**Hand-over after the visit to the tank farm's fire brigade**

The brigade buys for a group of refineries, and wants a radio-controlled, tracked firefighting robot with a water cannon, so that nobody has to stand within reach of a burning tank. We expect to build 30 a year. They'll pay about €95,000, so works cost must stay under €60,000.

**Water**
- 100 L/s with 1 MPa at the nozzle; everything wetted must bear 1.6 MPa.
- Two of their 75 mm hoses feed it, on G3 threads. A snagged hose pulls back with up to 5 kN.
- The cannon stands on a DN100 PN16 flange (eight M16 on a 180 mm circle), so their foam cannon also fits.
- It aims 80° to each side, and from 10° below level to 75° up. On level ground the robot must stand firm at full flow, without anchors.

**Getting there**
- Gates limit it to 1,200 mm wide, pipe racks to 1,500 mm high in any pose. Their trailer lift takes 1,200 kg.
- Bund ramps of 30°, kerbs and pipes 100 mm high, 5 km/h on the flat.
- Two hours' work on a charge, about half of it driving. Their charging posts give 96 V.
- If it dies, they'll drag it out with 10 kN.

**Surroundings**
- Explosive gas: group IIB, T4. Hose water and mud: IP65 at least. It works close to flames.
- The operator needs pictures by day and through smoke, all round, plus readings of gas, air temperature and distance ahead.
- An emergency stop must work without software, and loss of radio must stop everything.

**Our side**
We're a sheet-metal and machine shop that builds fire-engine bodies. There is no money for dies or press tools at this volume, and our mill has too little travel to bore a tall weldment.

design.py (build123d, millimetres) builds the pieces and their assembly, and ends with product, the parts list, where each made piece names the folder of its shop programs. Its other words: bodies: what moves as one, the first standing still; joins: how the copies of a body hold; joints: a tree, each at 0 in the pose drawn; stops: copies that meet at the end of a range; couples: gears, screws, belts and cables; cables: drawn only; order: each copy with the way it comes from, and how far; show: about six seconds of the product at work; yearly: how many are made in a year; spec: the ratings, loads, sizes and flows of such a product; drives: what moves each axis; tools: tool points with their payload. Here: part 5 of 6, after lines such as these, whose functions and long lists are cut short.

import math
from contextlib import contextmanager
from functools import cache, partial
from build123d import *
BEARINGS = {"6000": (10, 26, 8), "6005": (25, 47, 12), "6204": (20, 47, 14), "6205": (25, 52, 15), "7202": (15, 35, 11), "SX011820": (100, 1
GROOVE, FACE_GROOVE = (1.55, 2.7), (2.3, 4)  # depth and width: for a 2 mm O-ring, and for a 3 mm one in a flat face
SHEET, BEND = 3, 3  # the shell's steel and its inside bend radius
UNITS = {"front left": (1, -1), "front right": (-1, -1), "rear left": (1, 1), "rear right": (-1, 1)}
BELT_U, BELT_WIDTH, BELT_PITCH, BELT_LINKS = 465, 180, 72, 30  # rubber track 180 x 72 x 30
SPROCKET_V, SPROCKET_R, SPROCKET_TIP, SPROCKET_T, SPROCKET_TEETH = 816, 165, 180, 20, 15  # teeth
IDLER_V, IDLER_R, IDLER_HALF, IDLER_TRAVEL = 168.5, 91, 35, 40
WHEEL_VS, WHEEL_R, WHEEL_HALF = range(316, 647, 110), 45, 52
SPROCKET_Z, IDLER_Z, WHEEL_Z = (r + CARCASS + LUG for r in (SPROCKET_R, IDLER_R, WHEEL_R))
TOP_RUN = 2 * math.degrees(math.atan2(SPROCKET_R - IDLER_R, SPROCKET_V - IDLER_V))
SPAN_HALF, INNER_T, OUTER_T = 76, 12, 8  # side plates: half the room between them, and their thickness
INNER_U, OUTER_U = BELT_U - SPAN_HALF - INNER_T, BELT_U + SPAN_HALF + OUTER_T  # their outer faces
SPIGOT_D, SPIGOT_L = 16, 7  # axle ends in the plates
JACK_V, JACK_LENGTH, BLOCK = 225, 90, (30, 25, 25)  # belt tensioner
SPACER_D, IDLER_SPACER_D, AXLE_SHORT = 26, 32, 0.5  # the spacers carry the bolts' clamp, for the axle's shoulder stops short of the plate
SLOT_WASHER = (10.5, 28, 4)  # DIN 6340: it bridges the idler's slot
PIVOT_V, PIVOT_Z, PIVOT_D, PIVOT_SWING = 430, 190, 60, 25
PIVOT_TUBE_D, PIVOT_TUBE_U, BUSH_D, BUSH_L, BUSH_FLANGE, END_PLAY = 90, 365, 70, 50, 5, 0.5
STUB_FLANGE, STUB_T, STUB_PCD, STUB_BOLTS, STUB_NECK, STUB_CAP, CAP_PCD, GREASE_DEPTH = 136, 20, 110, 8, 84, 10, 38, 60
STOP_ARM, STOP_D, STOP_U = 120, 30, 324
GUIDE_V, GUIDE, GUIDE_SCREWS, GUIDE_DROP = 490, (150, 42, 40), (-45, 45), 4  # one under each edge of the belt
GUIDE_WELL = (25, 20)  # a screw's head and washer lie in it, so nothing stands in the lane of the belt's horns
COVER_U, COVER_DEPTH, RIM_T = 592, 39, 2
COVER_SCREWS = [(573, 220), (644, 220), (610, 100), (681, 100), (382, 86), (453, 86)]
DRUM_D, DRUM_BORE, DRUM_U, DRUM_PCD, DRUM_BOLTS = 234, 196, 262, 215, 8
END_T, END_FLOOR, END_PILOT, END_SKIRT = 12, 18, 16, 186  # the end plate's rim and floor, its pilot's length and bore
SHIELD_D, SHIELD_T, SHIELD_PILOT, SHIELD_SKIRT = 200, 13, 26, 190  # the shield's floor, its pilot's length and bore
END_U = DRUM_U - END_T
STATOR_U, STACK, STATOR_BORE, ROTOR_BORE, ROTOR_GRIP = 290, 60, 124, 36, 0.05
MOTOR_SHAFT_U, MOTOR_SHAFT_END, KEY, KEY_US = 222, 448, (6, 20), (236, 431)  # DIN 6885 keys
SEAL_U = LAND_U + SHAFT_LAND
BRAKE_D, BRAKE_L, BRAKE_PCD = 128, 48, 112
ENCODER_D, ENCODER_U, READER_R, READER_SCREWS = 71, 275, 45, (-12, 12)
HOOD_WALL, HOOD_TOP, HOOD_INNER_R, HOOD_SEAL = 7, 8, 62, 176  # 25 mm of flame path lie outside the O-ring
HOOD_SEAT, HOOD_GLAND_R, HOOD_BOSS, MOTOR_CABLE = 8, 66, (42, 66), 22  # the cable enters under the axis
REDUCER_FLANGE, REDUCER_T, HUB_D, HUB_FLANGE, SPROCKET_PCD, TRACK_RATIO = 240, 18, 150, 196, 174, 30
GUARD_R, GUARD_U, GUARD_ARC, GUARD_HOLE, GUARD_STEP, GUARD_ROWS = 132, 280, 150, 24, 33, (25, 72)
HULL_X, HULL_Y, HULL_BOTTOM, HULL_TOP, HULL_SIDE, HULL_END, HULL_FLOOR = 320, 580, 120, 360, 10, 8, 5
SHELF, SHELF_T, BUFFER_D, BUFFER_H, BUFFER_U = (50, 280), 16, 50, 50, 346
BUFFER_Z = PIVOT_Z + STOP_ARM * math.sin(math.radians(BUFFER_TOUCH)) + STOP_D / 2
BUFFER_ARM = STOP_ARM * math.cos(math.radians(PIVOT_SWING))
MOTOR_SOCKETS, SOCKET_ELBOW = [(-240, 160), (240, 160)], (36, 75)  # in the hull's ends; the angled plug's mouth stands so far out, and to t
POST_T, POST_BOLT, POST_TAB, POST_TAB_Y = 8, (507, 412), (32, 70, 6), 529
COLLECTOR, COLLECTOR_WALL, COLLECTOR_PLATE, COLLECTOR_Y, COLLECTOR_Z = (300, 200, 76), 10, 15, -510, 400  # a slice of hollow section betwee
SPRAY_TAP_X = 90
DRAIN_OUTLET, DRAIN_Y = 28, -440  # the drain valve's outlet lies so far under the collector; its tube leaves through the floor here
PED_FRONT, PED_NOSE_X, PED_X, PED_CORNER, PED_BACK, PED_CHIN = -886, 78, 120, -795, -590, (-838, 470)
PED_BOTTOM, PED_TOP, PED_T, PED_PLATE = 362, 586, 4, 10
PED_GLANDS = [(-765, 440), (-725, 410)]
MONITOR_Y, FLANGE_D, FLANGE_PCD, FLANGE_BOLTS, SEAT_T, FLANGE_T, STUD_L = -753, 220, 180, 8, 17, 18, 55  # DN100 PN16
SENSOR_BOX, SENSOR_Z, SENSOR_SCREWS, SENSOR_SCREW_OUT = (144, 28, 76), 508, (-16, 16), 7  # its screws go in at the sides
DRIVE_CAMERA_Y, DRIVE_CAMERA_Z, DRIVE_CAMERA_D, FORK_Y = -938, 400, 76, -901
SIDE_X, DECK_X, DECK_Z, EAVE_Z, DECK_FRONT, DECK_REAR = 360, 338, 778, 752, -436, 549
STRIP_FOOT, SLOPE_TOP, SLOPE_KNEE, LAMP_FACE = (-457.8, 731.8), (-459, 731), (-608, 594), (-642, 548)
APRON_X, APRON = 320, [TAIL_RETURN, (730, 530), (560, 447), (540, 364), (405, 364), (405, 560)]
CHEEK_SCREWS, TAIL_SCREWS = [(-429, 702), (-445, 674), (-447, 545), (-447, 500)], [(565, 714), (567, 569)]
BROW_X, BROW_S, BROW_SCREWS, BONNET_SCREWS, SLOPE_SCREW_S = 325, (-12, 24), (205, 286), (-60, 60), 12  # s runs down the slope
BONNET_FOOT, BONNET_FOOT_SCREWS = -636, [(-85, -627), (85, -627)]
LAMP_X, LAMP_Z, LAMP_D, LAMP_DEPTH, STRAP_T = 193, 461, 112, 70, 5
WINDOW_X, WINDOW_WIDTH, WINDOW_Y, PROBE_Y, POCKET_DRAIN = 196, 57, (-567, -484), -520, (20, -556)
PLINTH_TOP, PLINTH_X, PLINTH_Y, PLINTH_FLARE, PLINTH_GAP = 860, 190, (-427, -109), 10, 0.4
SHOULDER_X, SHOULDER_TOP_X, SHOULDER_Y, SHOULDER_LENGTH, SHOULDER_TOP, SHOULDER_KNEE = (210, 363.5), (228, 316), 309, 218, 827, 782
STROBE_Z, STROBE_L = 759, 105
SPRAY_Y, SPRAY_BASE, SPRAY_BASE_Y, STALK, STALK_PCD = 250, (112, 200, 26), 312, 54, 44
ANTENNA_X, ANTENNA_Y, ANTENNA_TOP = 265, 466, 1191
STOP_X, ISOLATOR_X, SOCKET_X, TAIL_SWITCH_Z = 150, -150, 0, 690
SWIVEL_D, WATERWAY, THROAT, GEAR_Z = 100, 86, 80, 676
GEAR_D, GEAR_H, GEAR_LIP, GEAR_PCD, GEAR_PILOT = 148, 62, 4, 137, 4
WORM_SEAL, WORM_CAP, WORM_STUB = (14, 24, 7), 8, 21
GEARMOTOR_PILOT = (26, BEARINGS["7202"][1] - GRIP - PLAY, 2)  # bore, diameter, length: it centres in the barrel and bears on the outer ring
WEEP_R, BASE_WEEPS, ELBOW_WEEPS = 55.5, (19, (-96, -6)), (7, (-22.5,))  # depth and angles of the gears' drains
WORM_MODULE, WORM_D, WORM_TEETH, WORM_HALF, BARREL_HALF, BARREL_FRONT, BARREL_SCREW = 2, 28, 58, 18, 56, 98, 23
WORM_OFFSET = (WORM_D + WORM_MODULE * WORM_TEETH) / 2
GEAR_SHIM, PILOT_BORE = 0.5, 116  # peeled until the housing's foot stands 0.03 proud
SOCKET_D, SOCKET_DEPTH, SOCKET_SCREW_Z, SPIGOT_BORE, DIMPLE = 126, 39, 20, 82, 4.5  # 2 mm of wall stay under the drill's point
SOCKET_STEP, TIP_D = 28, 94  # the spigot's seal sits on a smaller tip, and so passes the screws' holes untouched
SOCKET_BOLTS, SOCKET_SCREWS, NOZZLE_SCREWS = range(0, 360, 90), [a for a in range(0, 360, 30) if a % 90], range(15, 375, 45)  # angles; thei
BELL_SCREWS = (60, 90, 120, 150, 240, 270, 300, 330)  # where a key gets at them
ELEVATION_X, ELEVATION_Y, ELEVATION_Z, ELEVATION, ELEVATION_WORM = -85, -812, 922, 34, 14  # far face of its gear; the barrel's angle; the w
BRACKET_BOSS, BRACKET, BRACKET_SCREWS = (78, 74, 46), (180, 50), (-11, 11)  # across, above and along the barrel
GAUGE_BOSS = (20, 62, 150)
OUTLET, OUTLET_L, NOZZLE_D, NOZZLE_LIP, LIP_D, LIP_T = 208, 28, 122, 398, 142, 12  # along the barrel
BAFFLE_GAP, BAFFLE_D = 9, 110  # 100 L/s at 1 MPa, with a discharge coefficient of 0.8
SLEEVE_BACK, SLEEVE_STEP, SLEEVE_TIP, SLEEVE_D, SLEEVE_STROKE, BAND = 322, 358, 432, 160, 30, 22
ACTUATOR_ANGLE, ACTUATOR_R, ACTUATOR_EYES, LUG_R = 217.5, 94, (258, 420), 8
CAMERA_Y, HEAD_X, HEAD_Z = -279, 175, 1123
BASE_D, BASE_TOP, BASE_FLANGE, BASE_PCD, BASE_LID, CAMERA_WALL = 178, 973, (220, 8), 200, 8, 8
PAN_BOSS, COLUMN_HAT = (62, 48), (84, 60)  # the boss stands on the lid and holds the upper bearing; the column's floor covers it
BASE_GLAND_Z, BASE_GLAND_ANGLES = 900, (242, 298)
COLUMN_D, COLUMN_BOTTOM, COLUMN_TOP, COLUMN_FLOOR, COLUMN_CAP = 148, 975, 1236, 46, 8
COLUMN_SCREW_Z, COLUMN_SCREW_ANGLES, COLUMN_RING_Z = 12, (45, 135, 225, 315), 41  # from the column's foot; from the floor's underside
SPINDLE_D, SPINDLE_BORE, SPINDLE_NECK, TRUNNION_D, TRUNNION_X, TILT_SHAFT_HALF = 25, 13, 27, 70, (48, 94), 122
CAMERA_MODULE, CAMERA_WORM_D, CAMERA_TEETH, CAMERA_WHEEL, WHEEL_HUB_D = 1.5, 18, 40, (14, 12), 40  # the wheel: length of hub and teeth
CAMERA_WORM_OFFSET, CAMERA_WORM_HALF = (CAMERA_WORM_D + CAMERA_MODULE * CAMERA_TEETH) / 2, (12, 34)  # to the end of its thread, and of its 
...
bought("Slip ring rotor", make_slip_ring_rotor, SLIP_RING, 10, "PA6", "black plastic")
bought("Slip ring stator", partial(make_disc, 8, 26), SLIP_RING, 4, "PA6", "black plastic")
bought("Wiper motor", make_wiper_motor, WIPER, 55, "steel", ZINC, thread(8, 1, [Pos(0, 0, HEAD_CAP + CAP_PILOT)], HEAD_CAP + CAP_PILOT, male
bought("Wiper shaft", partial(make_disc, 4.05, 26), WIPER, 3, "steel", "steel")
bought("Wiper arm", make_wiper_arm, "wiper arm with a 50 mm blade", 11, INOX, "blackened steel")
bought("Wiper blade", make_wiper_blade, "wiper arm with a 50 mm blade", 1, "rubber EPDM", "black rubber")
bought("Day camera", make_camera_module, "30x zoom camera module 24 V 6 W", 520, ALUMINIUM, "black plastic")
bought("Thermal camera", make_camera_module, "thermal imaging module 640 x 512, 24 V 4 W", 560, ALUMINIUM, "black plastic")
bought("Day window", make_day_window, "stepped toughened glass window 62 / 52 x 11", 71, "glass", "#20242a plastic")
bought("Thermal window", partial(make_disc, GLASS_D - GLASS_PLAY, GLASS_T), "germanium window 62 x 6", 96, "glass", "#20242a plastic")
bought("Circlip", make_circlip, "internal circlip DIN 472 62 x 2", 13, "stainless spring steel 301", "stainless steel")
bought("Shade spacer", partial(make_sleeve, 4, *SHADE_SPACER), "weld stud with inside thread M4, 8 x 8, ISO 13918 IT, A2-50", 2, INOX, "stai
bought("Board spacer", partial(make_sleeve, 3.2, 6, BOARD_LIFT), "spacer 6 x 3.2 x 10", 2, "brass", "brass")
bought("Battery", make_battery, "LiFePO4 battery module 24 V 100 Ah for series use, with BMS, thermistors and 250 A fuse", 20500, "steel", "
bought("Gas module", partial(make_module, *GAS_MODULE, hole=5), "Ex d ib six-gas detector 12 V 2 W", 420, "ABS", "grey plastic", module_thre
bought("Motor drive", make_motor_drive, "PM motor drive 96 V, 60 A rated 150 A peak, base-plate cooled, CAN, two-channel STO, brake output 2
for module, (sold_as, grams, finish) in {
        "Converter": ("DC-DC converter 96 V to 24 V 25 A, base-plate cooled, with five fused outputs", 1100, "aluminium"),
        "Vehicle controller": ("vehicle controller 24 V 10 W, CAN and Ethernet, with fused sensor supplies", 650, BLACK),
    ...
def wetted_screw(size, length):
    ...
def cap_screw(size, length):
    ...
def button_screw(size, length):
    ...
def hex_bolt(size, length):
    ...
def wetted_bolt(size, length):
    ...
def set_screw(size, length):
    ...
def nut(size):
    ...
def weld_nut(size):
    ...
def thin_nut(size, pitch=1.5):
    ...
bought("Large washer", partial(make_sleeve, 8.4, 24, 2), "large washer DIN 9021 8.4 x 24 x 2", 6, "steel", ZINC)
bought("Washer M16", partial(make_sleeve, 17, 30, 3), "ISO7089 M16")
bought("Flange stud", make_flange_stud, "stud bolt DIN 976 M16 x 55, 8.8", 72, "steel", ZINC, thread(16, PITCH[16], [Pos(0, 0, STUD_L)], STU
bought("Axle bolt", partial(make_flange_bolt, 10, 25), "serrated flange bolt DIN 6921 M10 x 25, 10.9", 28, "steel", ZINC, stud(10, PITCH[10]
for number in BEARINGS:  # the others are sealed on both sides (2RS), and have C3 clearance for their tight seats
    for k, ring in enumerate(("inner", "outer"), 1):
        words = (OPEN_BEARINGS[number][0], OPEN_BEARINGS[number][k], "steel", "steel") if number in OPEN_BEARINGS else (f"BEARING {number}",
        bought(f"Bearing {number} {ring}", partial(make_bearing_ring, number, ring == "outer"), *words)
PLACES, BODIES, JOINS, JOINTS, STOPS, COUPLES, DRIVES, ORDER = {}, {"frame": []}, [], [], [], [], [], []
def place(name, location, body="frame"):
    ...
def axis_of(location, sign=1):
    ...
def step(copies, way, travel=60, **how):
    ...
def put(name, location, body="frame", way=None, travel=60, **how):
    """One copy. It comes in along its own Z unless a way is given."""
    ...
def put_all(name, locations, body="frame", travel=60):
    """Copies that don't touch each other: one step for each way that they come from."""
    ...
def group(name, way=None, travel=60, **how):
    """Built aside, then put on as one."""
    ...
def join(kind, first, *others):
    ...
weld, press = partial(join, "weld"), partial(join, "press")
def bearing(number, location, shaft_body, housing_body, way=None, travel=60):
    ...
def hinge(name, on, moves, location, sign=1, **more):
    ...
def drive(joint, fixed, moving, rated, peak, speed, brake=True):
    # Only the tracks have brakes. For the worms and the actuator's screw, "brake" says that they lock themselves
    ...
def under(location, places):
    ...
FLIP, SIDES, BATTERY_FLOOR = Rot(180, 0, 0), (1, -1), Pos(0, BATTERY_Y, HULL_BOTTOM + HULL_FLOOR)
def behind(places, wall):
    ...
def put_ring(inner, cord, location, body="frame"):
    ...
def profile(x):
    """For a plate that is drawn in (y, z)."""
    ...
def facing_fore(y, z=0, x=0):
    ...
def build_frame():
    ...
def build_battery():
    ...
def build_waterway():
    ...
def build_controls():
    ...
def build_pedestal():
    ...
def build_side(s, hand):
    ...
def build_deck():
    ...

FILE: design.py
def build_nose_and_tail():
    for s, hand in zip(SIDES, ("Left", "Right")):
        lamp = facing_fore(LAMP_FACE[0] - 4 + LAMP_DEPTH, LAMP_Z, s * LAMP_X)
        with group(f"{hand.lower()} cheek", path=[[0, -62, 0], [0, 0, 420]]):
            cheek, pocket = put(f"{hand} cheek", Pos()), put("Probe pocket", Pos(s * WINDOW_X, 0, 0), way=AFT, travel=180)
            weld(pocket, cheek, put("Pocket side", profile(s * WINDOW_X + POCKET_HALF), way=AFT, travel=180))
            weld(cheek, put("Lamp strap", lamp * Rot(0, 0, -90 * s) * Pos(0, 0, -STRAP_T), way=DOWN, travel=130))
            weld(cheek, *put_all(weld_nut(5), behind(outward(s, SIDE_X - SHEET, CHEEK_SCREWS), SHEET), travel=20))
            step([place("Lamp", lamp), place("Lamp glass", lamp * Pos(0, 0, LAMP_DEPTH - 8))], FORE, 90)
            put(cap_screw(10, 20), lamp * Pos(0, 0, -STRAP_T) * FLIP)
            put(button_screw(4, 6), Pos(s * WINDOW_X, 0, POCKET_FLOOR) * Pos(*POCKET_DRAIN))
            put("Probe", Pos(s * WINDOW_X, PROBE_Y, POCKET_FLOOR), travel=110)
            put(thin_nut(12, 1), Pos(s * WINDOW_X, PROBE_Y, POCKET_FLOOR - SHEET) * FLIP, travel=20)
        put_all(button_screw(5, 10), outward(s, SIDE_X, CHEEK_SCREWS) + slope_screws([s * x for x in BROW_SCREWS]))
    put("Bonnet", Pos(), path=[list(SLOPE.z_dir * 5), [0, 0, 20], [0, -30, 0], [0, 0, 220]])
    put_all(button_screw(5, 10), slope_screws(BONNET_SCREWS) + on_face(BONNET_FOOT_SCREWS, PED_TOP + SHEET))
    with group("tail", AFT, 380):
        tail = put("Tail panel", Pos())
        weld(tail, *put_all(weld_nut(5), behind([p for s in SIDES for p in outward(s, SIDE_X - SHEET, TAIL_SCREWS)], SHEET), travel=20))
        apron = put("Apron", Pos(), way=DOWN)
        weld(apron, tail, *put_all(weld_nut(8), behind(apron_bolts(), SHEET), travel=20))
        for x, knob, back in ((STOP_X, "Stop button", "Stop contacts"), (SOCKET_X, "Charge socket", "Charge switch"), (ISOLATOR_X, "Isolator knob", "Isolator")):
            put(knob, TAIL.location * Pos(x, 0))
            put(back, TAIL.location * Pos(x, 0, -SHEET) * FLIP, travel=50)
    for s in SIDES:
        put_all(button_screw(5, 10), outward(s, SIDE_X, TAIL_SCREWS))
    put_all(hex_bolt(8, 20), apron_bolts(APRON_X + POST_T))


def unit_place(unit, u, v, z, way=1):
    """Z runs outward across the robot, or inward; X toward the unit's large end."""
    sx, sy = UNITS[unit]
    return at((sx * u, sy * v, z), (way * sx, 0, 0), (0, sy, 0))


def build_motor(unit, carrier):
    axis, rotor, (sx, sy) = lambda u, way=1: unit_place(unit, u, SPROCKET_V, SPROCKET_Z, way), f"{unit} rotor", UNITS[unit]
    upright = lambda u, way=1: axis(u, way) * Rot(0, 0, 90 - 90 * sx * sy)  # the cable's side is down in every unit
    out, inward, back = (sx, 0, 0), (-sx, 0, 0), upright(END_U, -1)
    keys = [axis(u) * at((6.5, 0, 0), LEFT, UP) for u in KEY_US]
    with group(f"{unit} motor", inward, 120):
        drum, stator = put("Motor drum", axis(DRUM_U), carrier), put("Stator", axis(STATOR_U), carrier, travel=120)
        put_ring(SHIELD_D - 3, 2, axis(DRUM_U + GROOVE[0] / 2), carrier)
        with group(f"{unit} end plate", inward):
            put("Motor end plate", upright(END_U), carrier)
            reader = upright(END_U + END_FLOOR) * Pos(-READER_R, 0)
            put("Encoder reader", reader, carrier)
            put_all(cap_screw(4, 25), under(reader, on_face([(0, y) for y in READER_SCREWS], ENCODER_U + 8 - END_U - END_FLOOR)), carrier)
        with group(f"{unit} shaft", out, 180):
            shaft, magnets = put("Motor shaft", axis(0), rotor), put("Rotor", axis(STATOR_U), rotor, travel=150)
            ring = put("Encoder ring", axis(ENCODER_U), rotor, inward, 80)
            rear = bearing("6204", axis(END_U + END_FLOOR, -1), rotor, carrier)
            front = bearing("6205", axis(INNER_U - SHIELD_T), rotor, carrier, travel=100)
            join("glue", shaft, ring)
            press(shaft, magnets, rear[0], front[0], put("Key", keys[0], rotor))
        with group(f"{unit} shield", out, 110):
            press(put("Motor shield", axis(INNER_U), carrier), put("Shaft seal", axis(SEAL_U), carrier))
            put_ring(SHIELD_D - 3, 2, axis(INNER_U - 1.5 - GROOVE[1] / 2), carrier)
        press(shaft, put("Key", keys[1], rotor))  # the shield's bore is too close to pass it
        press(drum, stator)
        step([place("Brake body", back, carrier), place("Brake rotor", axis(END_U, -1), rotor)], inward)
        put_all(cap_screw(6, 60), under(back, on_face(circle_of(BRAKE_PCD, 3), BRAKE_L)), carrier, 80)
        with group(f"{unit} hood", inward, 80):
            put("Brake hood", back, carrier)
            put_ring(HOOD_SEAL, 3, back * Pos(0, 0, FACE_GROOVE[0] / 2), carrier)
            put("Motor gland", back * Pos(0, HOOD_GLAND_R, HOOD_BOSS[1]), carrier)
        put_all(cap_screw(8, 35), under(back, on_face(hood_screws(), HOOD_SEAT)), carrier, 90)
    hinge(rotor, carrier, rotor, at(axis(STATOR_U).position, LEFT))
    return stator, magnets


def build_wheel(unit, body, names, half, v, z):
    carrier, axis = f"{unit} unit", lambda u, way=1: unit_place(unit, BELT_U + u, v, z, way)
    with group(body, path=[[UNITS[unit][0] * (SPIGOT_L + 1), 0, 0], [0, 0, -2 * z]]):
        wheel = put(names[0], axis(0), body)
        put(names[1], axis(0), carrier, travel=170)
        for way in SIDES:
            _, outer = bearing("6204", axis(way * (half - 2 - BEARINGS["6204"][2]), way), carrier, body, travel=80)
            press(wheel, outer)
            put(names[2], axis(way * (half - 2), way), carrier)
    hinge(body, carrier, body, at(axis(0).position, LEFT))
    return wheel


def build_unit(unit):
    (sx, sy), carrier, sprocket_body = UNITS[unit], f"{unit} unit", f"{unit} sprocket"
    here, out, inward = partial(unit_place, unit), (sx, 0, 0), (-sx, 0, 0)
    flat = lambda u: at((sx * u, 0, 0), (sy, 0, 0), (0, sy, 0))
    jack = lambda side, v: at((sx * (BELT_U + side * (SPAN_HALF - BLOCK[1] / 2)), sy * v, IDLER_Z), (0, sy, 0), UP)
    pivot, bar_vs, hub = lambda u, way=1: here(u, PIVOT_V, PIVOT_Z, way), (PIVOT_V - STOP_ARM, PIVOT_V + STOP_ARM), here(INNER_U + INNER_T, SPROCKET_V, SPROCKET_Z)

    def tensioner(side, plate):
        weld(plate, put("Tension block", jack(side, JACK_V), carrier, (-side * sx, 0, 0)))
        with group(f"{unit} {'outer' if side > 0 else 'inner'} jack", path=[[0, sy * 12, 0], [0, sy * 62, 0], [-side * sx * 60, 0, 0]]):
            put(hex_bolt(12, JACK_LENGTH), jack(side, IDLER_V + IDLER_SPACER_D / 2 + JACK_LENGTH), carrier)
            put(nut(12), jack(side, JACK_V + BLOCK[2]), carrier, (0, -sy, 0), 100)

    def belt_guide(side):
        guide = flat(BELT_U + side * (SPAN_HALF - GUIDE[2] / 2)) * Pos(*guide_place()) * Rot(0, 0, TOP_RUN) * Rot(0, 90 + 90 * side * sx * sy, 0)
        put("Belt guide", guide, carrier)
        for name, lift in (("Large washer", 0), (cap_screw(8, 30), 2)):
            put_all(name, under(guide, guide_wells(GUIDE[2] / 2 - GUIDE_WELL[1] + lift)), carrier)

    def bolt_axles(u, way, more):
        put("Slot washer", here(u, IDLER_V, IDLER_Z, way), carrier)
        put_all("Axle bolt", [here(u + way * SLOT_WASHER[2], IDLER_V, IDLER_Z, way), *[here(u, *p, way) for p in [*[(v, WHEEL_Z) for v in WHEEL_VS], *more]]], carrier)

    put("Pivot stub", pivot(HULL_X))
    put_all(cap_screw(10, 30), under(pivot(HULL_X), on_face(circle_of(STUB_PCD, STUB_BOLTS, 22.5), STUB_T)))
    buffers = put_all("Buffer", on_face([(sx * BUFFER_U, sy * (PIVOT_V + arm)) for arm in (-BUFFER_ARM, BUFFER_ARM)], BUFFER_Z + BUFFER_H, DOWN))
    with group(carrier, out, 380):
        inner = put("Inner plate", flat(INNER_U + INNER_T / 2), carrier)
        tube, bars = put("Pivot tube", pivot(PIVOT_TUBE_U), carrier), put_all("Stop bar", [here(STOP_U, v, PIVOT_Z) for v in bar_vs], carrier, 230)
        weld(inner, tube, *bars, put("Drive guard", here(GUARD_U, SPROCKET_V, SPROCKET_Z), carrier, inward))
        tensioner(-1, inner)
        press(tube, *put_all("Pivot bush", [pivot(PIVOT_TUBE_U, -1), pivot(OUTER_U)], carrier, 80))
        belt_guide(-1)
        stator, magnets = build_motor(unit, carrier)
        reducer = [place("Reducer housing", hub, carrier), place("Reducer hub", hub, sprocket_body), place("Reducer sun", hub, f"{unit} rotor")]
        step(reducer, out, 180)
        put_all(cap_screw(10, 45), under(hub, on_face(circle_of(DRUM_PCD, DRUM_BOLTS), REDUCER_T)), carrier, 180)
        seat = here(BELT_U - SPROCKET_T / 2, SPROCKET_V, SPROCKET_Z)
        sprocket = put("Sprocket", seat, sprocket_body, travel=120)
        put_all(cap_screw(12, 35), under(seat, on_face(circle_of(SPROCKET_PCD, DRUM_BOLTS), SPROCKET_T)), sprocket_body, 120)
        idler = build_wheel(unit, f"{unit} idler", ("Idler", "Idler axle", "Idler spacer"), IDLER_HALF, IDLER_V, IDLER_Z)
        wheels = [build_wheel(unit, f"{unit} wheel {k}", ("Road wheel", "Wheel axle", "Wheel spacer"), WHEEL_HALF, v, WHEEL_Z) for k, v in enumerate(WHEEL_VS, 1)]
        bolt_axles(INNER_U, -1, [])
        belt = put("Belt", flat(BELT_U), carrier, in_place="wound")
        with group(f"{unit} outer plate", out, 80):
            tensioner(1, put("Outer plate", flat(OUTER_U - OUTER_T / 2), carrier))
            belt_guide(1)
            put_all("Cover pillar", [here(OUTER_U, *p) for p in COVER_SCREWS], carrier)
        bolt_axles(OUTER_U, 1, [(v, PIVOT_Z) for v in bar_vs])
    cap = pivot(HULL_X + STUB_JOURNAL[2])
    put("Pivot cap", cap)
    put_all(cap_screw(10, 25), under(cap, on_face(circle_of(CAP_PCD, 3, 30), STUB_CAP)))
    put("Grease nipple", cap * Pos(0, 0, STUB_CAP))
    with group(f"{unit} cover", out):
        weld(put("Cover face", flat(COVER_U - SHEET / 2), carrier), put("Cover rim", flat(COVER_U - (COVER_DEPTH + SHEET) / 2), carrier, inward))
    put_all(button_screw(6, 12), [here(COVER_U, *p) for p in COVER_SCREWS], carrier)

    # The units rock freely to follow the ground; a positive angle lifts the large end.
    hinge(f"{unit} pivot", "frame", carrier, at(pivot(BELT_U).position, (sy, 0, 0)), range=[-PIVOT_SWING, PIVOT_SWING], holds_by="load")
    STOPS.extend({"joint": f"{unit} pivot", "at": angle, "between": [bar, buffer]} for angle, bar, buffer in zip((-PIVOT_SWING, PIVOT_SWING), bars, buffers))
    hinge(f"{unit} track", carrier, sprocket_body, at(seat.position, LEFT))
    COUPLES.append({"follows": f"{unit} rotor", "drive": f"{unit} track", "ratio": -TRACK_RATIO, "between": [reducer[2], reducer[1]], "unit": True})
    for name, wheel in (("idler", idler), *[(f"wheel {k}", wheel) for k, wheel in enumerate(wheels, 1)]):
        COUPLES.append({"follows": f"{unit} {name}", "drive": f"{unit} track", "between": [wheel, sprocket], "belt": belt})
    drive(f"{unit} track", stator, magnets, 390, 950, 600)  # 14 N m x 30 x 0.93; 3000 rpm gives 1.8 m/s


def build_swivel(name, foot, housing_name, fixed, moving):
    """A water swivel in two crossed roller bearings, turned by a self-locking worm."""
    width, way, worm_body = BEARINGS["SX011820"][2], axis_of(foot), f"{name} worm"
    middle = foot * at((0, -WORM_OFFSET, GEAR_H / 2), LEFT, FORE)  # a crest of the worm stands in a gap of the wheel
    put("Bearing shim", foot * Pos(0, 0, GEAR_PILOT - GEAR_SHIM), fixed)
    with group(f"{name} spigot", way):
        spigot = put("Swivel spigot", foot, moving)
        lower = bearing("SX011820", foot * Pos(0, 0, GEAR_PILOT), moving, fixed, travel=100)
        keys = put_all("Low key", under(foot, wheel_keys()), moving)
        wheel = put("Worm wheel", foot * Pos(0, 0, GEAR_H / 2), moving, travel=80)
        spacer = put("Bearing spacer", foot * Pos(0, 0, GEAR_PILOT + width), fixed, travel=80)
        upper = bearing("SX011820", foot * Pos(0, 0, GEAR_H - GEAR_LIP - width), moving, fixed)
        press(spigot, lower[0], upper[0], *keys)
        join("glue", spigot, wheel)
        for d, z in ((SWIVEL_D, -6), (TIP_D, GEAR_H - GEAR_LIP + SOCKET_DEPTH - 4)):
            put_ring(d - 5, 3, foot * Pos(0, 0, z), moving)
    housing = put(housing_name, foot, fixed, travel=100)
    join("glue", housing, lower[1], spacer, upper[1])  # the lip above and the pilot below take the thrust
    put_all(cap_screw(6, 75), under(foot, on_face(gear_screws(), GEAR_H)), fixed, 80)
    press(housing, put("Dirt seal", foot * Pos(0, 0, GEAR_H), fixed))
    put("Grease nipple", foot * grease_port(), fixed)
    worm = put("Worm", middle, worm_body, travel=140, lead=math.pi * WORM_MODULE, at=list(middle.position))
    for side in SIDES:
        depth = BEARINGS["7202"][2] + (GEARMOTOR_PILOT[2] if side > 0 else 0)
        inner, outer = bearing("7202", foot * barrel_end(side) * Pos(0, 0, -depth), worm_body, fixed)  # face to face
        press(worm, inner)
        press(housing, outer)
    press(put("Worm cap", foot * barrel_end(-1), fixed), put("Worm seal", foot * barrel_end(-1) * Pos(0, 0, WORM_CAP - WORM_SEAL[2]), fixed))
    put_all(cap_screw(5, 16), [foot * barrel_end(-1, z) * Pos(0, 0, WORM_CAP) for z in (-BARREL_SCREW, BARREL_SCREW)], fixed)
    hinge(worm_body, fixed, worm_body, middle)
    return [worm, wheel]


def build_worm_drive(name, foot, fixed):
    end, worm_body = foot * barrel_end(1), f"{name} worm"
    motor = [place(f"{name.capitalize()} gearmotor", end, fixed), place(f"{name.capitalize()} motor shaft", end, worm_body)]
    step(motor, axis_of(end))
    put_all(cap_screw(5, 16), [foot * barrel_end(1, z) * Pos(0, 0, 7) for z in (-BARREL_SCREW, BARREL_SCREW)], fixed, 130)
    put(f"{name.capitalize()} junction box", foot * at((0, -BARREL_FRONT, GEAR_H / 2), FORE, UP), fixed)
    put_all(cap_screw(5, 25), [foot * p * Pos(0, 0, 16) for p in barrel_front()], fixed)
    return motor


def in_dimples(length, z, angles):
    return round_about(SWIVEL_D + 2 * (length - DIMPLE), z, angles)

def build_monitor():
    base, slew, elbow = Pos(0, MONITOR_Y, PED_TOP + SEAT_T), Pos(0, MONITOR_Y, GEAR_Z), Pos(LOWER_ORIGIN)
    put_ring(95, 3, base * Pos(0, 0, 14))
    studs = circle_of(FLANGE_PCD, FLANGE_BOLTS, 22.5)
    put_all("Flange stud", under(base, on_face(studs, 1 - SEAT_T)))
    put("Monitor base", base)
    for name, lift in (("Washer M16", 0), (nut(16), 3)):
        put_all(name, under(base, on_face(studs, FLANGE_T + lift)), travel=100)
    put_all("Relief valve", under(slew, weep_mouths(BASE_WEEPS)))
    slew_gears = build_swivel("slew", slew, "Gear housing", "frame", "turret")
    with group("turret", UP):
        put("Lower elbow", elbow, "turret")
        put_all("Relief valve", under(ELEVATION_GEAR, weep_mouths(ELBOW_WEEPS)), "turret", 20)
        lift_gears = build_swivel("elevation", ELEVATION_GEAR, "Elevation housing", "turret", "barrel")
        lift_motor = build_worm_drive("elevation", ELEVATION_GEAR, "turret")
        put("Upper elbow", BARREL, "barrel", LEFT)
        put_all(set_screw(8, 20), under(BARREL * UPPER_SOCKET, in_dimples(20, SOCKET_SCREW_Z, BELL_SCREWS)), "barrel", 40)
    put_all(wetted_bolt(8, 20), under(elbow, in_dimples(20, SOCKET_SCREW_Z, SOCKET_BOLTS)), "turret", 120)
    put_all(set_screw(8, 16), under(elbow, in_dimples(16, SOCKET_SCREW_Z, SOCKET_SCREWS)), "turret", 120)
    slew_motor = build_worm_drive("slew", slew, "frame")
    put("Aiming bracket", BARREL * bracket_boss(), "barrel")
    put_all(cap_screw(6, 12), [BARREL * bracket_boss(a) * Pos(0, 0, 5) for a in BRACKET_SCREWS], "barrel")
    put("Gauge", BARREL * at(GAUGE_BOSS, AFT), "barrel")
    along, back, side = lambda z: BARREL * Pos(0, 0, z), axis_of(BARREL, -1), BARREL * Rot(0, 0, ACTUATOR_ANGLE)
    with group("nozzle", axis_of(BARREL)):
        put("Nozzle body", BARREL, "barrel")
        with group("spider", back, 200):
            put("Spider", along(SPIDER_Z), "barrel")
            put("Baffle stem", BARREL, "barrel")
            put(wetted_screw(12, 50), along(SPIDER_Z) * FLIP, "barrel")
        put_ring(99, 3, along(SPIDER_Z - 6), "barrel")
        put_ring(LIP_D - 5, 3, along(NOZZLE_LIP - LIP_T / 2), "barrel")
        join("glue", put("Nozzle sleeve", BARREL, "sleeve", back, 230), put("Bumper", along(SLEEVE_STEP), "sleeve", back, 170))
        put("Baffle", along(NOZZLE_LIP + BAFFLE_GAP), "barrel")
        put(wetted_screw(12, 35), along(NOZZLE_LIP + BAFFLE_GAP + 16), "barrel")
        actuator = [place(name, side * Pos(ACTUATOR_R, 0), body) for name, body in (("Actuator case", "barrel"), ("Actuator rod", "sleeve"))]
        eye = side * at((ACTUATOR_R + 8, 0, ACTUATOR_EYES[0]), LEFT)
        step(actuator, axis_of(eye))
        put(wetted_screw(6, 50), eye, "barrel", travel=70)
        put(wetted_screw(6, 20), BARREL * Pos(*sleeve_lug(), SLEEVE_TIP), "sleeve")
    put_all("Lock screw", under(BARREL, in_dimples(13, OUTLET + 20, NOZZLE_SCREWS[:1])), "barrel", 20)
    put_all(set_screw(8, 12), under(BARREL, in_dimples(12, OUTLET + 20, NOZZLE_SCREWS[1:])), "barrel", 20)

    hinge("slew", "frame", "turret", slew, range=[-90, 90])
    hinge("elevation", "turret", "barrel", ELEVATION_GEAR, -1, range=[-15 - ELEVATION, 90 - ELEVATION])
    JOINTS.append({"name": "pattern", "type": "slide", "on": "barrel", "moves": "sleeve", "at": list(along(SLEEVE_STEP).position), "axis": axis_of(BARREL), "range": [-SLEEVE_STROKE, 0]})
    STOPS.extend({"joint": "pattern", "at": end, "between": actuator[::-1]} for end in (-SLEEVE_STROKE, 0))
    COUPLES.append({"follows": "slew worm", "drive": "slew", "ratio": -WORM_TEETH, "between": slew_gears})
    COUPLES.append({"follows": "elevation worm", "drive": "elevation", "ratio": WORM_TEETH, "between": lift_gears})
    drive("slew", *slew_motor, 162, 227, 6)  # 7 N m x 58 x 0.4; the bridge's 3.5 A sets the peak
    drive("elevation", *lift_motor, 162, 227, 6)
    drive("pattern", *actuator, 500, 700, 8)


def fit_bracket(frame, bracket, height, foot, body, worm_body):
    put(bracket, frame, body, axis_of(frame * Rot(90, 0, 0)))
    put_all(cap_screw(4, 16), [frame * at((x, height - foot, z), FORE) for x, z in BRACKET_FOOT], body, 110)
    return bearing("6000", frame * Pos(0, 0, -CAMERA_WORM_HALF[1]), worm_body, body, travel=90)


def build_camera_drive(name, frame, far, body, turn):
    """A worm between two bearings, driven by its gearmotor's tang; turn brings a gap of the worm round to the wheel."""
    worm_body, face = f"{name} worm", frame * Pos(0, 0, MOTOR_FACE)
    worm = put("Camera worm", frame * Rot(0, 0, turn), worm_body, travel=80, lead=math.pi * CAMERA_MODULE, at=list(frame.position))
    press(worm, far[0], bearing("6000", frame * Pos(0, 0, CAMERA_WORM_HALF[1] - BEARINGS["6000"][2]), worm_body, body)[0])
    motor = [place("Camera gearmotor", face, body), place("Camera motor shaft", face * Rot(0, 0, turn), worm_body)]
    step(motor, axis_of(frame))
    put_all(cap_screw(4, 25), under(face, on_face(MOTOR_SCREWS, 16)), body)
    hinge(worm_body, body, worm_body, frame)
    return motor, worm


def build_head(s, kind):
    head = at((s * HEAD_X, CAMERA_Y, HEAD_Z), AFT, UP)
    hub, front, rear = at((0, CAMERA_Y, HEAD_Z), (s, 0, 0), DOWN), head * Pos(0, 0, HEAD_FRONT + HEAD_CAP) * FLIP, head * Pos(0, 0, HEAD_REAR - HEAD_CAP) * Rot(0, 0, 90)
    with group(f"{kind.lower()} head", (s, 0, 0)):
        weld(put(f"{kind} tube", head, "heads"), put("Head hub", hub, "heads", (-s, 0, 0)), *put_all("Shade spacer", under(head, shade_seats(SHADE_SEAT)), "heads"))
        with group(f"{kind.lower()} front", FORE):
            cap = put(f"{kind} cap", front, "heads")
            put_ring(HEAD_BORE - 3, 2, front * Pos(0, 0, -GROOVE[1] / 2), "heads")
            glass = front * Pos(0, 0, GLASS_LEDGE - GLASS_T)
            join("glue", cap, put(f"{kind} window", glass, "heads", AFT))
            join("snap", cap, put("Circlip", glass * FLIP, "heads"))
            if kind == "Thermal":
                join("glue", cap, put("Window guard", front * Pos(0, 0, HEAD_CAP - 2), "heads"))
            else:
                spot = front * Pos(WIPER_Z, 0, HEAD_CAP)
                wiper = [place("Wiper motor", spot * FLIP, "heads"), place("Wiper shaft", spot * Pos(0, 0, -20), "wiper")]
                step(wiper, AFT)
                arm = [place(name, spot * Rot(0, 0, 180 + WIPER_SWING / 2), "wiper") for name in ("Wiper arm", "Wiper blade")]
                step(arm, FORE)
                press(wiper[1], arm[0])
                hinge("wiper", "heads", "wiper", spot, -1, range=[0, WIPER_SWING])
                drive("wiper", *wiper, 0.4, 0.8, 90, brake=False)
        with group(f"{kind.lower()} rear", AFT, 260):
            put("Rear cap", rear, "heads")
            put_ring(HEAD_BORE - 3, 2, rear * Pos(0, 0, -GROOVE[1] / 2), "heads")
            put(f"{kind} camera", rear * Pos(0, 0, CAP_POCKET[1]) * FLIP, "heads")
            put_all(cap_screw(4, 10), under(rear, on_face(MODULE_SCREWS, CAP_POCKET[1] - 4, DOWN)), "heads", 240)
        put_all(button_screw(4, 16), [end * p for end in (front, rear) for p in on_face(head_screws(), HEAD_CAP)], "heads")
        put(f"{kind} shade", head, "heads", UP, 90)
        put_all(button_screw(4, 8), under(head, shade_seats(SHADE_R + SHADE_T)), "heads")
    put_all(set_screw(6, 16), under(hub, round_about(SPINDLE_D + 2 * (16 - HUB_DIMPLE), HUB_SCREW_X, (0,))), "heads")


def build_camera():
    post, width = lambda z: Pos(0, CAMERA_Y, z), BEARINGS["6005"][2]
    below = lambda depth: at((0, CAMERA_Y, BASE_TOP - depth), DOWN, RIGHT)
    tilt, tilt_axis = at((0, CAMERA_Y, HEAD_Z), LEFT, UP), facing_fore(CAMERA_Y, HEAD_Z + CAMERA_WORM_OFFSET)
    wheel_screw = round_about(WHEEL_HUB_D, -sum(CAMERA_WHEEL) / 2, (0,))
    with group("camera unit", UP):
        weld(put("Base flange", post(PLINTH_TOP)), put("Base tube", post(BASE_FOOT)))
        put_all("Signal gland", under(post(0), round_about(BASE_D, BASE_GLAND_Z, BASE_GLAND_ANGLES)))
        with group("pan gear", UP, 130):
            lid = put("Base lid", below(0))
            put_ring(BASE_D - 2 * CAMERA_WALL - 3, 2, below(BASE_LID + GROOVE[1] / 2))
            rings = [bearing("6005", p, "column", "frame") for p in (below(width - PAN_BEARING) * FLIP, below(LID_DEPTH - width))]
            press(lid, *[outer for _, outer in rings], put("Camera seal", below(-PAN_BEARING) * FLIP))
            with group("pan spindle", UP, 120):
                spindle, floor = put("Pan spindle", below(0), "column"), put("Column floor", post(COLUMN_BOTTOM), "column", travel=90)
                weld(spindle, floor)
                put_ring(COLUMN_BORE - 3, 2, post(COLUMN_BOTTOM + COLUMN_RING_Z), "column")
            press(spindle, *[inner for inner, _ in rings], put("Key", below(0) * pan_key(), "column"))
            mesh, end = below(LID_DEPTH + PAN_REACH), below(LID_DEPTH + sum(CAMERA_WHEEL))
            pan_axis = mesh * at((CAMERA_WORM_OFFSET, 0, 0), AFT, LEFT)
            far = fit_bracket(pan_axis, "Pan bracket", PAN_REACH, PAN_FOOT, "frame", "pan worm")
            pan_wheel = put("Camera wheel", mesh * Rot(0, 0, 180), "column")
            put_all(set_screw(5, 5), under(mesh * Rot(0, 0, 180), wheel_screw), "column")
            slip_ring = [place("Slip ring rotor", end, "column"), place("Slip ring stator", end * Pos(0, 0, -20))]
            step(slip_ring, DOWN)
            join("glue", spindle, slip_ring[0])
            pan_motor, pan_worm = build_camera_drive("pan", pan_axis, far, "frame", 180)
        put_all(button_screw(4, 16), under(post(BASE_TOP), on_face(base_screws(), 0)))
        with group("column", UP, 130):
            column = put("Column", post(COLUMN_FOOT), "column")
            for s in SIDES:
                end = at((0, CAMERA_Y, HEAD_Z), (s, 0, 0))
                trunnion = put("Trunnion", end, "column")
                weld(column, trunnion)  # with a mandrel through both seats
                press(trunnion, bearing("6005", end * Pos(0, 0, TILT_BEARING - width), "heads", "column")[1], put("Camera seal", end * Pos(0, 0, TILT_BEARING), "column"))
            tilt_wheel = put("Camera wheel", tilt, "heads", UP, 150)
            put("Tilt shaft", tilt, "heads", travel=240)
            put("Key", tilt * WHEEL_KEY, "heads", path=[[TILT_KEY_SLIDE, 0, 0], [0, 0, 140]])
            put_all(set_screw(5, 5), under(tilt, wheel_screw), "heads", 150)
            with group("tilt drive", UP, 170):
                put("Column cap", post(COLUMN_TOP - COLUMN_CAP), "column")
                put_ring(COLUMN_BORE - 3, 2, post(COLUMN_TOP - COLUMN_CAP - GROOVE[1] / 2), "column")
                far = fit_bracket(tilt_axis, "Tilt bracket", TILT_DROP, TILT_FOOT, "column", "tilt worm")
                tilt_motor, tilt_worm = build_camera_drive("tilt", tilt_axis, far, "column", -90)
            put_all(button_screw(4, 16), under(post(COLUMN_TOP), on_face(column_screws(), 0)), "column")
            build_head(1, "Day")
            build_head(-1, "Thermal")
        put_all(button_screw(5, 16), under(post(COLUMN_FOOT), round_about(COLUMN_D, COLUMN_SCREW_Z, COLUMN_SCREW_ANGLES)), "column")
    hinge("pan", "frame", "column", post(COLUMN_BOTTOM))
    hinge("tilt", "column", "heads", tilt, -1, range=[-90, 90])
    COUPLES.append({"follows": "pan worm", "drive": "pan", "ratio": CAMERA_TEETH, "between": [pan_worm, pan_wheel]})
    COUPLES.append({"follows": "tilt worm", "drive": "tilt", "ratio": CAMERA_TEETH, "between": [tilt_worm, tilt_wheel]})
    drive("pan", *pan_motor, 10, 20, 24)  # 0.65 N m x 40 x 0.4
    drive("tilt", *tilt_motor, 10, 20, 24)


build_frame()
build_battery()
build_waterway()
build_controls()
build_pedestal()
for track_unit in UNITS:
    build_unit(track_unit)
build_side(1, "left")
build_side(-1, "right")
build_deck()
build_nose_and_tail()
build_monitor()


# ================================================================ wiring
CABLES, CABLE_FINISH, SAFE_FINISH = [], "black rubber", "#5aa0dc rubber"  # intrinsically safe leads are light blue


def run(body, d, *points):
    """Straight runs on one body, joined by bends of a little over three diameters."""
    points = [Vector(p) for p in points]
    ways = [(b - a).normalized() for a, b in zip(points, points[1:])]
    stations = [(points[0], ways[0])]
    for corner, a, b in zip(points[1:], ways, ways[1:]):
        leg = 3.2 * d * math.tan(math.radians(a.get_angle(b)) / 2)
        stations += [(corner - a * leg, a), (corner + b * leg, b)]
    return [[body, list(p), list(way)] for p, way in stations + [(points[-1], ways[-1])]]


def cable(d, *stretches, finish=CABLE_FINISH):
    CABLES.append({"d": d, "finish": finish, "through": [[body, [round(c, 2) for c in p], [round(c, 4) for c in way]] for stretch in stretches for body, p, way in stretch]})


def lead(d, *points, body="frame", **more):
    cable(d, run(body, d, *points), **more)


def via(body, point, way):
    return [[body, list(point), list(Vector(way).normalized())]]


def coil(bodies, start, end, radius, turns):
    """A coiled cord between two bodies."""
    axis = Vector(end) - Vector(start)
    frame, count = Plane(start, z_dir=axis), 4 * turns
    around = lambda a: frame.x_dir * cos(a) + frame.y_dir * sin(a)
    return [via(bodies[2 * k > count], Vector(start) + axis * (k / count) + around(90 * k) * radius, around(90 * k + 90) * radius + axis / (2 * math.pi * turns))[0] for k in range(1, count)]


def terminal(name, socket, k=0):
    return tuple((module_places(name)[k] * Pos(*PLUGS[name][socket][:2], MODULES[name][2] + PLUG_HEIGHT)).position)


controller, relay, barrier = (partial(terminal, name) for name in ("Vehicle controller", "Safety relay", "Safety barrier"))


def plug(name):
    return *BOARD_PLUGS[name], PANEL_Z + BOARD_LIFT + BOARD_T + 6


def raised(point, z):
    return point[0], point[1], z


def past_stays(a, b, d):
    """Corners that take a straight run in the control box round the stays in its way."""
    start, room = Vector(a[:2]), STAY_D / 2 + d / 2 + 5
    way, length = (Vector(b[:2]) - start).normalized(), math.dist(a[:2], b[:2])
    aside = Vector(-way.Y, way.X)
    near = sorted(((Vector(stay) - start).dot(way), (Vector(stay) - start).dot(aside)) for stay in STAYS)
    return [tuple(start + way * along + aside * (off - math.copysign(room, off)))[:2] for along, off in near if 0 < along < length and abs(off) < room - 2]


def jumper(d, a, b, z, **more):
    lead(d, a, raised(a, z), *[(*corner, z) for corner in past_stays(a, b, d)], raised(b, z), b, **more)


def through_wall(x, wall, z):
    """Where the wires end in a socket of the control box, and where the cable starts in its plug."""
    return (x, wall * CONTROL_FACE, z), (x, wall * (CONTROL_FACE + 20), z)


def leaving(d, start, x, wall=-1, reach=390, **more):
    """Wires a terminal in the control box, past the stays, to the signal connector at x, and starts the cable that is plugged in there."""
    socket, mouth = through_wall(x, wall, SIGNAL_PORT_Z)
    lead(d, start, raised(start, SIGNAL_PORT_Z), (start[0], wall * 228, SIGNAL_PORT_Z), (x, wall * 276, SIGNAL_PORT_Z), socket, **more)
    return [mouth, (x, wall * reach, SIGNAL_PORT_Z)]


def behind_tail(x, depth, down=0):
    return (TAIL.location * Pos(x, down, -SHEET - depth)).position


def wire_power():
    orange = {"finish": "#e06a10 rubber"}
    z = HULL_BOTTOM + HULL_FLOOR + EX_WALL + POLE_Z
    for k, (near, far) in enumerate(zip(BAY_YS, BAY_YS[1:])):
        lead(15, ((-1) ** k * POLE_X, near + 12, z), ((-1) ** k * POLE_X, far - 12, z), **orange)
    starts = [(-POLE_X - 12, BAY_YS[0], z), (BATTERY_GLAND_XS[0], BAY_YS[0], z)], [(-POLE_X, BAY_YS[-1] + 12, z)]
    for pole, start, gland, x in zip(("plus", "minus"), starts, BATTERY_GLAND_XS, (ISOLATOR_X - 20, ISOLATOR_X + 20)):
        fuse = terminal("Main fuse", f"battery {pole}")
        lead(15, *start, (gland, 532, z), behind_tail(x, 119, 18), behind_tail(x, 60, 18), **orange)
        socket, mouth = through_wall(fuse[0], 1, POWER_PORT_Z)
        lead(15, behind_tail(x, 60, -18), behind_tail(x, 150, -18), (fuse[0], 410, POWER_PORT_Z), mouth, **orange)
        lead(15, socket, raised(fuse, POWER_PORT_Z), fuse, **orange)
        jumper(15, terminal("Main fuse", f"contactor {pole}"), terminal("Contactor", pole), 582, **orange)
    lead(11, behind_tail(SOCKET_X, 70), behind_tail(SOCKET_X, 110), behind_tail(ISOLATOR_X, 110), behind_tail(ISOLATOR_X, 60), **orange)
    (x0, y0, z0), (x1, y1, z1) = EARTH_STUDS
    lead(6, (x0, y0 - 12, z0 + 4), (x0, y0 - 55, z0 + 4), (x1, y1 + 45, z1 + 4), (x1, y1 + 12, z1 + 4), finish="#9cb820 rubber")
    jumper(6, terminal("Main fuse", "converter"), terminal("Converter", "power"), 590, **orange)
    for k in range(len(UNITS)):
        jumper(11, terminal("Contactor", f"drive {k}"), terminal("Motor drive", "power", k), 572, **orange)
        jumper(4, controller(f"drive {k}"), terminal("Motor drive", "bus", k), 552)
        jumper(5, relay(f"drive {k}"), terminal("Motor drive", "stop", k), 561)
    jumper(6, terminal("Converter", "safety relay"), relay("supply"), 556)
    jumper(4, relay("board"), plug("stop"), 555)
    jumper(4, controller("safety relay"), relay("controller"), 546)
    jumper(6, controller("barrier"), barrier("controller"), 568)
    jumper(4, terminal("Converter", "controller"), controller("supply"), 535)
    for k in range(2):
        jumper(4, terminal("Converter", f"radio {k}"), terminal("Radio", "supply", k), 545)
        jumper(4, controller(f"radio {k}"), terminal("Radio", "data", k), 545)
    jumper(8, terminal("Converter", "board"), plug("supply"), 548)
    jumper(4, controller("board"), plug("bus"), 525)
    jumper(4, terminal("Contactor", "coil"), plug("contactor"), 550)


def wire_unit(unit):
    (sx, sy), carrier = UNITS[unit], f"{unit} unit"
    here = lambda u, v, z: (sx * u, sy * v, z)
    (u, z), (out, aside), drive_y, gland = MOTOR_SOCKETS[1], SOCKET_ELBOW, MODULES["Motor drive"][3][2][1], END_U - HOOD_BOSS[1] + 8
    socket, mouth = through_wall(sx * DRIVE_X, sy, MOTOR_PORT_Z)
    lead(MOTOR_CABLE, here(DRIVE_X, drive_y + MOTOR_PLUG[2], MOTOR_PORT_Z), socket)
    lead(MOTOR_CABLE, mouth, here(DRIVE_X, 424, MOTOR_PORT_Z), here(u, 500, 440), here(u, 500, z), here(u, HULL_Y + 7, z))
    # Both ends of the free loop lie along the pivot's axis, so it twists as the unit rocks, and its ends part by 35 at most.
    cable(MOTOR_CABLE, run("frame", MOTOR_CABLE, here(u - aside + 20, HULL_Y + out, z), here(u - aside - 15, HULL_Y + out, z)),
          run(carrier, MOTOR_CABLE, here(gland - 50, SPROCKET_V, SPROCKET_Z - HOOD_GLAND_R), here(gland, SPROCKET_V, SPROCKET_Z - HOOD_GLAND_R)))
    for v, drop in ((-6.5, 69.5), (0, 73), (6.5, 69.5)):  # three cores of 10 mm2
        lead(6.3, here(gland, SPROCKET_V + v, SPROCKET_Z - drop), here(STATOR_U - 11, SPROCKET_V + v, SPROCKET_Z - drop), body=carrier)
    lead(3, here(gland, SPROCKET_V, SPROCKET_Z - 59), here(END_U - BRAKE_L, SPROCKET_V, SPROCKET_Z - 59), body=carrier)
    reader = SPROCKET_V - sx * sy * READER_R
    lead(3, here(gland, SPROCKET_V, SPROCKET_Z - 66), here(273, SPROCKET_V, SPROCKET_Z - 66), here(273, reader, SPROCKET_Z - 45), here(273, reader, SPROCKET_Z - 17), body=carrier)


def wire_body():
    safe = {"finish": SAFE_FINISH}
    for s, hand, k, aerial in zip(SIDES, ("left", "right"), (0, 1), (40, -80)):
        lamp, probe = (s * LAMP_X, LAMP_FACE[0] - 4 + LAMP_DEPTH, LAMP_Z + 29), (s * WINDOW_X, PROBE_Y, POCKET_FLOOR - 10)
        lead(6, *leaving(6, plug(f"{hand} lamp"), s * 198), (s * 178, -440, 560), (s * 178, -480, lamp[2]), (lamp[0], -545, lamp[2]), lamp)
        lead(6, *leaving(6, barrier(f"{hand} probe"), s * 165, **safe), (probe[0], -470, 575), raised(probe, 575), probe, **safe)
        hole, nipple = (s * 285, SHOULDER_Y), (s * 358.7, SHOULDER_Y, STROBE_Z + 4)
        lead(3, *leaving(3, plug(f"{hand} strobe"), s * 130, 1), (s * 285, 390, 690), (*hole, 720), (*hole, 795), (s * 340, nipple[1], 790), raised(nipple, 772), nipple)
        foot = (s * ANTENNA_X, ANTENNA_Y, DECK_Z - 14)
        lead(6, *leaving(6, terminal("Radio", "aerial", k), aerial, 1, 410), raised(foot, 690), foot)
    lead(6, *leaving(6, relay("button"), 80, 1, 420), behind_tail(STOP_X, 130), behind_tail(STOP_X, 56))
    lead(6, *leaving(6, barrier("ranger"), 80, **safe), (52, -450, 545), (52, -620, 545), (78, -660, 545), (78, -820, 545), (0, -850, SENSOR_Z), (0, PED_FRONT - 14, SENSOR_Z), **safe)
    lead(6, *leaving(6, controller("drive camera"), 110), (118, -430, 570), (122, -545, 530), (70, -620, 510), (70, -815, 430), (30, -828, DRIVE_CAMERA_Z), (0, -838, DRIVE_CAMERA_Z), (0, FORK_Y + 26, DRIVE_CAMERA_Z))
    lead(6, *leaving(6, barrier("gas"), 50, **safe), (50, -390, 700), (50, GAS_PLACE[1], 700), (50, GAS_PLACE[1], 805), (GAS_PLACE[0] - GAS_MODULE[1] / 2, GAS_PLACE[1], 805), **safe)
    lead(6, *leaving(6, plug("valve"), 138), (SPRAY_TAP_X, -405, 532), (SPRAY_TAP_X, COLLECTOR_Y + 67, 532))
    valve = (SPRAY_TAP_X, COLLECTOR_Y, COLLECTOR_Z + COLLECTOR[1] / 2 + 52)
    lead(15, valve, raised(valve, 610), (SPRAY_TAP_X, -400, 705), (0, SPRAY_Y, 705), (0, SPRAY_Y, DECK_Z + SPRAY_BASE[2] - 18), finish="#2f5fa8 rubber")  # the spray tube, PA12 15 x 12
    drain = COLLECTOR_Z - COLLECTOR[1] / 2 - DRAIN_OUTLET
    lead(15, (0, COLLECTOR_Y + 16, drain), (0, DRAIN_Y, drain), (0, DRAIN_Y, HULL_BOTTOM - 5))  # the drain tube, PA12 15 x 12: the waterway's 25 L run out under the hull in two minutes


def wire_monitor():
    box_y = MONITOR_Y - BARREL_FRONT - 12
    for start, x, (y, z), top, reach in zip((plug("monitor"), controller("monitor")), (-110, -75), PED_GLANDS, (700, 718), (26, 40)):
        cable(9, run("frame", 9, *leaving(9, start, x), (-82, -480, 545), (-82, y, 545), (-82, y, z), (-PED_X - 32, y, z)), via("frame", (-182, y - 34, z), FORE),
              via("frame", (-180, box_y - reach, 540), UP), via("frame", (-172, box_y - reach / 2, top - 45), (0.3, 0.3, 1)), run("frame", 9, (-110, box_y, top), (-50, box_y, top)))
    lead(8, (50, MONITOR_Y - BARREL_FRONT - 6, GEAR_Z + 20), (BARREL_HALF + 26, MONITOR_Y - BARREL_FRONT - 6, GEAR_Z + 20))  # the slew motor and its encoder
    box = lambda x, out=12, z=GEAR_H / 2 - 9: (ELEVATION_GEAR * Pos(x, -BARREL_FRONT - out, z)).position
    down, top = box(1) - box(0), GEAR_Z + GEAR_H / 2 + 28
    cable(5, via("frame", (10, box_y, top), UP), coil(("frame", "turret"), (10, box_y - 14, top + 18), box(80, 34), 15, 8), via("turret", box(56), -down))
    lead(5, box(30, 12, -2), box(30, 12, -50), box(110, -24, -50), box(110, -24, 11), body="turret")
    side = lambda r, z, turn=0: (BARREL * Rot(0, 0, ACTUATOR_ANGLE + turn) * Pos(r, 0, z)).position
    cable(4, via("turret", box(-56), -down), coil(("turret", "barrel"), side(88, 180, 32), side(100, 322, 32), 10, 9), via("barrel", side(ACTUATOR_R, 330, 9), side(1, 0, -81) - side(0, 0)))


def wire_camera():
    post, ring = lambda x, y, z: (x, CAMERA_Y + y, z), BASE_TOP - LID_DEPTH - sum(CAMERA_WHEEL)
    for s, start, gland, angle in zip((-1, 1), (plug("camera"), controller("camera")), plinth_glands(), BASE_GLAND_ANGLES):
        along, rim = lambda z: (gland * Pos(0, 0, z)).position, lambda r: post(r * cos(angle), r * sin(angle), BASE_GLAND_Z)
        cable(6, run("frame", 6, *leaving(6, start, s * 17), along(-45), along(32)), via("frame", (s * 62, -482, 858), UP),
              run("frame", 6, rim(BASE_D / 2 + 34), rim(62), raised(rim(34), BASE_FOOT + 6), post(s * 3.2, 0, BASE_FOOT + 6), post(s * 3.2, 0, ring - 6)))
    for s in SIDES:
        cable(3, run("column", 3, post(3 * s, 0, ring + 26), post(3 * s, 0, COLUMN_BOTTOM + COLUMN_HAT[1] + 2)),
              run("heads", 3, post(34 * s, 0, HEAD_Z - 20), post(34 * s, 0, HEAD_Z + 1), post(s * (HEAD_X - 24), 0, HEAD_Z + 1)))
    lead(3, post(0, 0, ring - 6), post(0, 0, ring - 32), post(12 - CAMERA_WORM_OFFSET, MOTOR_FACE + 12, ring - 42))
    lead(3, post(0, -3, ring + 26), post(0, -3, 1050), post(0, -MOTOR_FACE - 12, 1075), post(0, -MOTOR_FACE - 12, HEAD_Z + CAMERA_WORM_OFFSET - BRACKET_HALF - MOTOR_CAN), body="column")
    lead(3, post(HEAD_X, -35, HEAD_Z + 24), post(HEAD_X, -35, HEAD_Z + WIPER_Z), post(HEAD_X, HEAD_FRONT + WIPER_L, HEAD_Z + WIPER_Z), body="heads")


wire_power()
for track_unit in UNITS:
    wire_unit(track_unit)
wire_body()
wire_monitor()
wire_camera()

@cache
def shape(name):
    return MAKERS[name]()


def copies(name):
    return [location * shape(name) for location in PLACES[name]]


if __name__ == "__main__":
    assembly = Compound(children=[
        *copies("Hull floor"),  # Hull floor
        *copies("Hull side"),  # Hull side
        *copies("Hull front"),  # Hull front
        *copies("Hull rear"),  # Hull rear
        *copies("Hull rib"),  # Hull rib
        *copies("Buffer shelf"),  # Buffer shelf
        *copies("Left sill"),  # Left sill
        *copies("Weld nut M8"),  # Weld nut M8
        *copies("Right sill"),  # Right sill
        *copies("Nose beam"),  # Nose beam
        *copies("Nose plate"),  # Nose plate
        *copies("Pedestal floor"),  # Pedestal floor
        *copies("Weld stud M8x16"),  # Weld stud M8x16
        *copies("Tow eye"),  # Tow eye
        *copies("Rear post"),  # Rear post
        *copies("Post tab"),  # Post tab
        *copies("Battery tray"),  # Battery tray
        *copies("Battery end"),  # Battery end
        *copies("Weld stud M8x20"),  # Weld stud M8x20
        *copies("Bulkhead"),  # Bulkhead
        *copies("Battery flange"),  # Battery flange
        *copies("Hull connector"),  # Hull connector
        *copies("Thin nut M32"),  # Thin nut M32
        *copies("Hull cover"),  # Hull cover
        *copies("Bolt M8x16"),  # Bolt M8x16
        *copies("Breather"),  # Breather
        *copies("Power gland"),  # Power gland
        *copies("Battery"),  # Battery
        *copies("Lock nut M8"),  # Lock nut M8
        *copies("Battery lid"),  # Battery lid
        *copies("Battery seal"),  # Battery seal
        *copies("Lid screw"),  # Lid screw
        *copies("Collector back"),  # Collector back
        *copies("Collector"),  # Collector
        *copies("Collector front"),  # Collector front
        *copies("Collector foot"),  # Collector foot
        *copies("Stainless stud M8x25"),  # Stainless stud M8x25
        *copies("Outlet pipe"),  # Outlet pipe
        *copies("Riser pipe"),  # Riser pipe
        *copies("Cradle"),  # Cradle
        *copies("Riser spigot"),  # Riser spigot
        *copies("Spray valve"),  # Spray valve
        *copies("Drain valve"),  # Drain valve
        *copies("Floor grommet"),  # Floor grommet
        *copies("Cap screw M8x16"),  # Cap screw M8x16
        *copies("Pipe yoke"),  # Pipe yoke
        *copies("Feed pipe"),  # Feed pipe
        *copies("Feed flange"),  # Feed flange
        *copies("Inlet nipple"),  # Inlet nipple
        *copies("O-ring 90x3"),  # O-ring 90x3
        *copies("Yoke shim"),  # Yoke shim
        *copies("Cap screw M8x25"),  # Cap screw M8x25
        *copies("Hose coupling"),  # Hose coupling
        *copies("Bearer post"),  # Bearer post
        *copies("Control tray"),  # Control tray
        *copies("Control front"),  # Control front
        *copies("Control back"),  # Control back
        *copies("Control stay"),  # Control stay
        *copies("Control flange"),  # Control flange
        *copies("Bearer"),  # Bearer
        *copies("Motor connector"),  # Motor connector
        *copies("Power connector"),  # Power connector
        *copies("Signal connector"),  # Signal connector
        *copies("Cap screw M10x90"),  # Cap screw M10x90
        *copies("Lock nut M10"),  # Lock nut M10
        *copies("Large washer"),  # Large washer
        *copies("Mounting panel"),  # Mounting panel
        *copies("Motor drive"),  # Motor drive
        *copies("Converter"),  # Converter
        *copies("Vehicle controller"),  # Vehicle controller
        *copies("Main fuse"),  # Main fuse
        *copies("Contactor"),  # Contactor
        *copies("Radio"),  # Radio
        *copies("Safety relay"),  # Safety relay
        *copies("Safety barrier"),  # Safety barrier
        *copies("Cap screw M5x10"),  # Cap screw M5x10
        *copies("Board spacer"),  # Board spacer
        *copies("Driver board"),  # Driver board
        *copies("Cap screw M3x16"),  # Cap screw M3x16
        *copies("Control lid"),  # Control lid
        *copies("Control seal"),  # Control seal
        *copies("Sealing washer"),  # Sealing washer
        *copies("Pedestal wall"),  # Pedestal wall
        *copies("Pedestal top"),  # Pedestal top
        *copies("Pedestal side"),  # Pedestal side
        *copies("Pedestal bar"),  # Pedestal bar
        *copies("Monitor seat"),  # Monitor seat
        *copies("Pedestal grommet"),  # Pedestal grommet
        *copies("Monitor gland"),  # Monitor gland
        *copies("Thin nut M20"),  # Thin nut M20
        *copies("Sensor bar"),  # Sensor bar
        *copies("Sensor box"),  # Sensor box
        *copies("Button screw M4x12"),  # Button screw M4x12
        *copies("Ranger"),  # Ranger
        *copies("Camera fork"),  # Camera fork
        *copies("Cap screw M5x12"),  # Cap screw M5x12
        *copies("Drive camera"),  # Drive camera
        *copies("Drive camera glass"),  # Drive camera glass
        *copies("Cap screw M6x12"),  # Cap screw M6x12
        *copies("Cap screw M10x25"),  # Cap screw M10x25
        *copies("Pivot stub"),  # Pivot stub
        *copies("Cap screw M10x30"),  # Cap screw M10x30
        *copies("Buffer"),  # Buffer
        *copies("Inner plate"),  # Inner plate
        *copies("Pivot tube"),  # Pivot tube
        *copies("Stop bar"),  # Stop bar
        *copies("Drive guard"),  # Drive guard
        *copies("Tension block"),  # Tension block
        *copies("Bolt M12x90"),  # Bolt M12x90
        *copies("Nut M12"),  # Nut M12
        *copies("Pivot bush"),  # Pivot bush
        *copies("Motor drum"),  # Motor drum
        *copies("Stator"),  # Stator
        *copies("O-ring 197x2"),  # O-ring 197x2
        *copies("Motor end plate"),  # Motor end plate
        *copies("Encoder reader"),  # Encoder reader
        *copies("Cap screw M4x25"),  # Cap screw M4x25
        *copies("Motor shaft"),  # Motor shaft
        *copies("Rotor"),  # Rotor
        *copies("Encoder ring"),  # Encoder ring
        *copies("Bearing 6204 inner"),  # Bearing 6204 inner
        *copies("Bearing 6204 outer"),  # Bearing 6204 outer
        *copies("Bearing 6205 inner"),  # Bearing 6205 inner
        *copies("Bearing 6205 outer"),  # Bearing 6205 outer
        *copies("Key"),  # Key
        *copies("Motor shield"),  # Motor shield
        *copies("Shaft seal"),  # Shaft seal
        *copies("Brake body"),  # Brake body
        *copies("Brake rotor"),  # Brake rotor
        *copies("Cap screw M6x60"),  # Cap screw M6x60
        *copies("Brake hood"),  # Brake hood
        *copies("O-ring 176x3"),  # O-ring 176x3
        *copies("Motor gland"),  # Motor gland
        *copies("Cap screw M8x35"),  # Cap screw M8x35
        *copies("Reducer housing"),  # Reducer housing
        *copies("Reducer hub"),  # Reducer hub
        *copies("Reducer sun"),  # Reducer sun
        *copies("Cap screw M10x45"),  # Cap screw M10x45
        *copies("Sprocket"),  # Sprocket
        *copies("Cap screw M12x35"),  # Cap screw M12x35
        *copies("Idler"),  # Idler
        *copies("Idler axle"),  # Idler axle
        *copies("Idler spacer"),  # Idler spacer
        *copies("Axle bolt"),  # Axle bolt
        *copies("Road wheel"),  # Road wheel
        *copies("Wheel axle"),  # Wheel axle
        *copies("Wheel spacer"),  # Wheel spacer
        *copies("Belt"),  # Belt
        *copies("Outer plate"),  # Outer plate
        *copies("Belt guide"),  # Belt guide
        *copies("Cap screw M8x30"),  # Cap screw M8x30
        *copies("Slot washer"),  # Slot washer
        *copies("Cover pillar"),  # Cover pillar
        *copies("Pivot cap"),  # Pivot cap
        *copies("Grease nipple"),  # Grease nipple
        *copies("Cover face"),  # Cover face
        *copies("Cover rim"),  # Cover rim
        *copies("Button screw M6x12"),  # Button screw M6x12
        *copies("Left box"),  # Left box
        *copies("Box post"),  # Box post
        *copies("Door stop"),  # Door stop
        *copies("Door"),  # Door
        *copies("Hinge leaf"),  # Hinge leaf
        *copies("Hinge flap"),  # Hinge flap
        *copies("Door pull"),  # Door pull
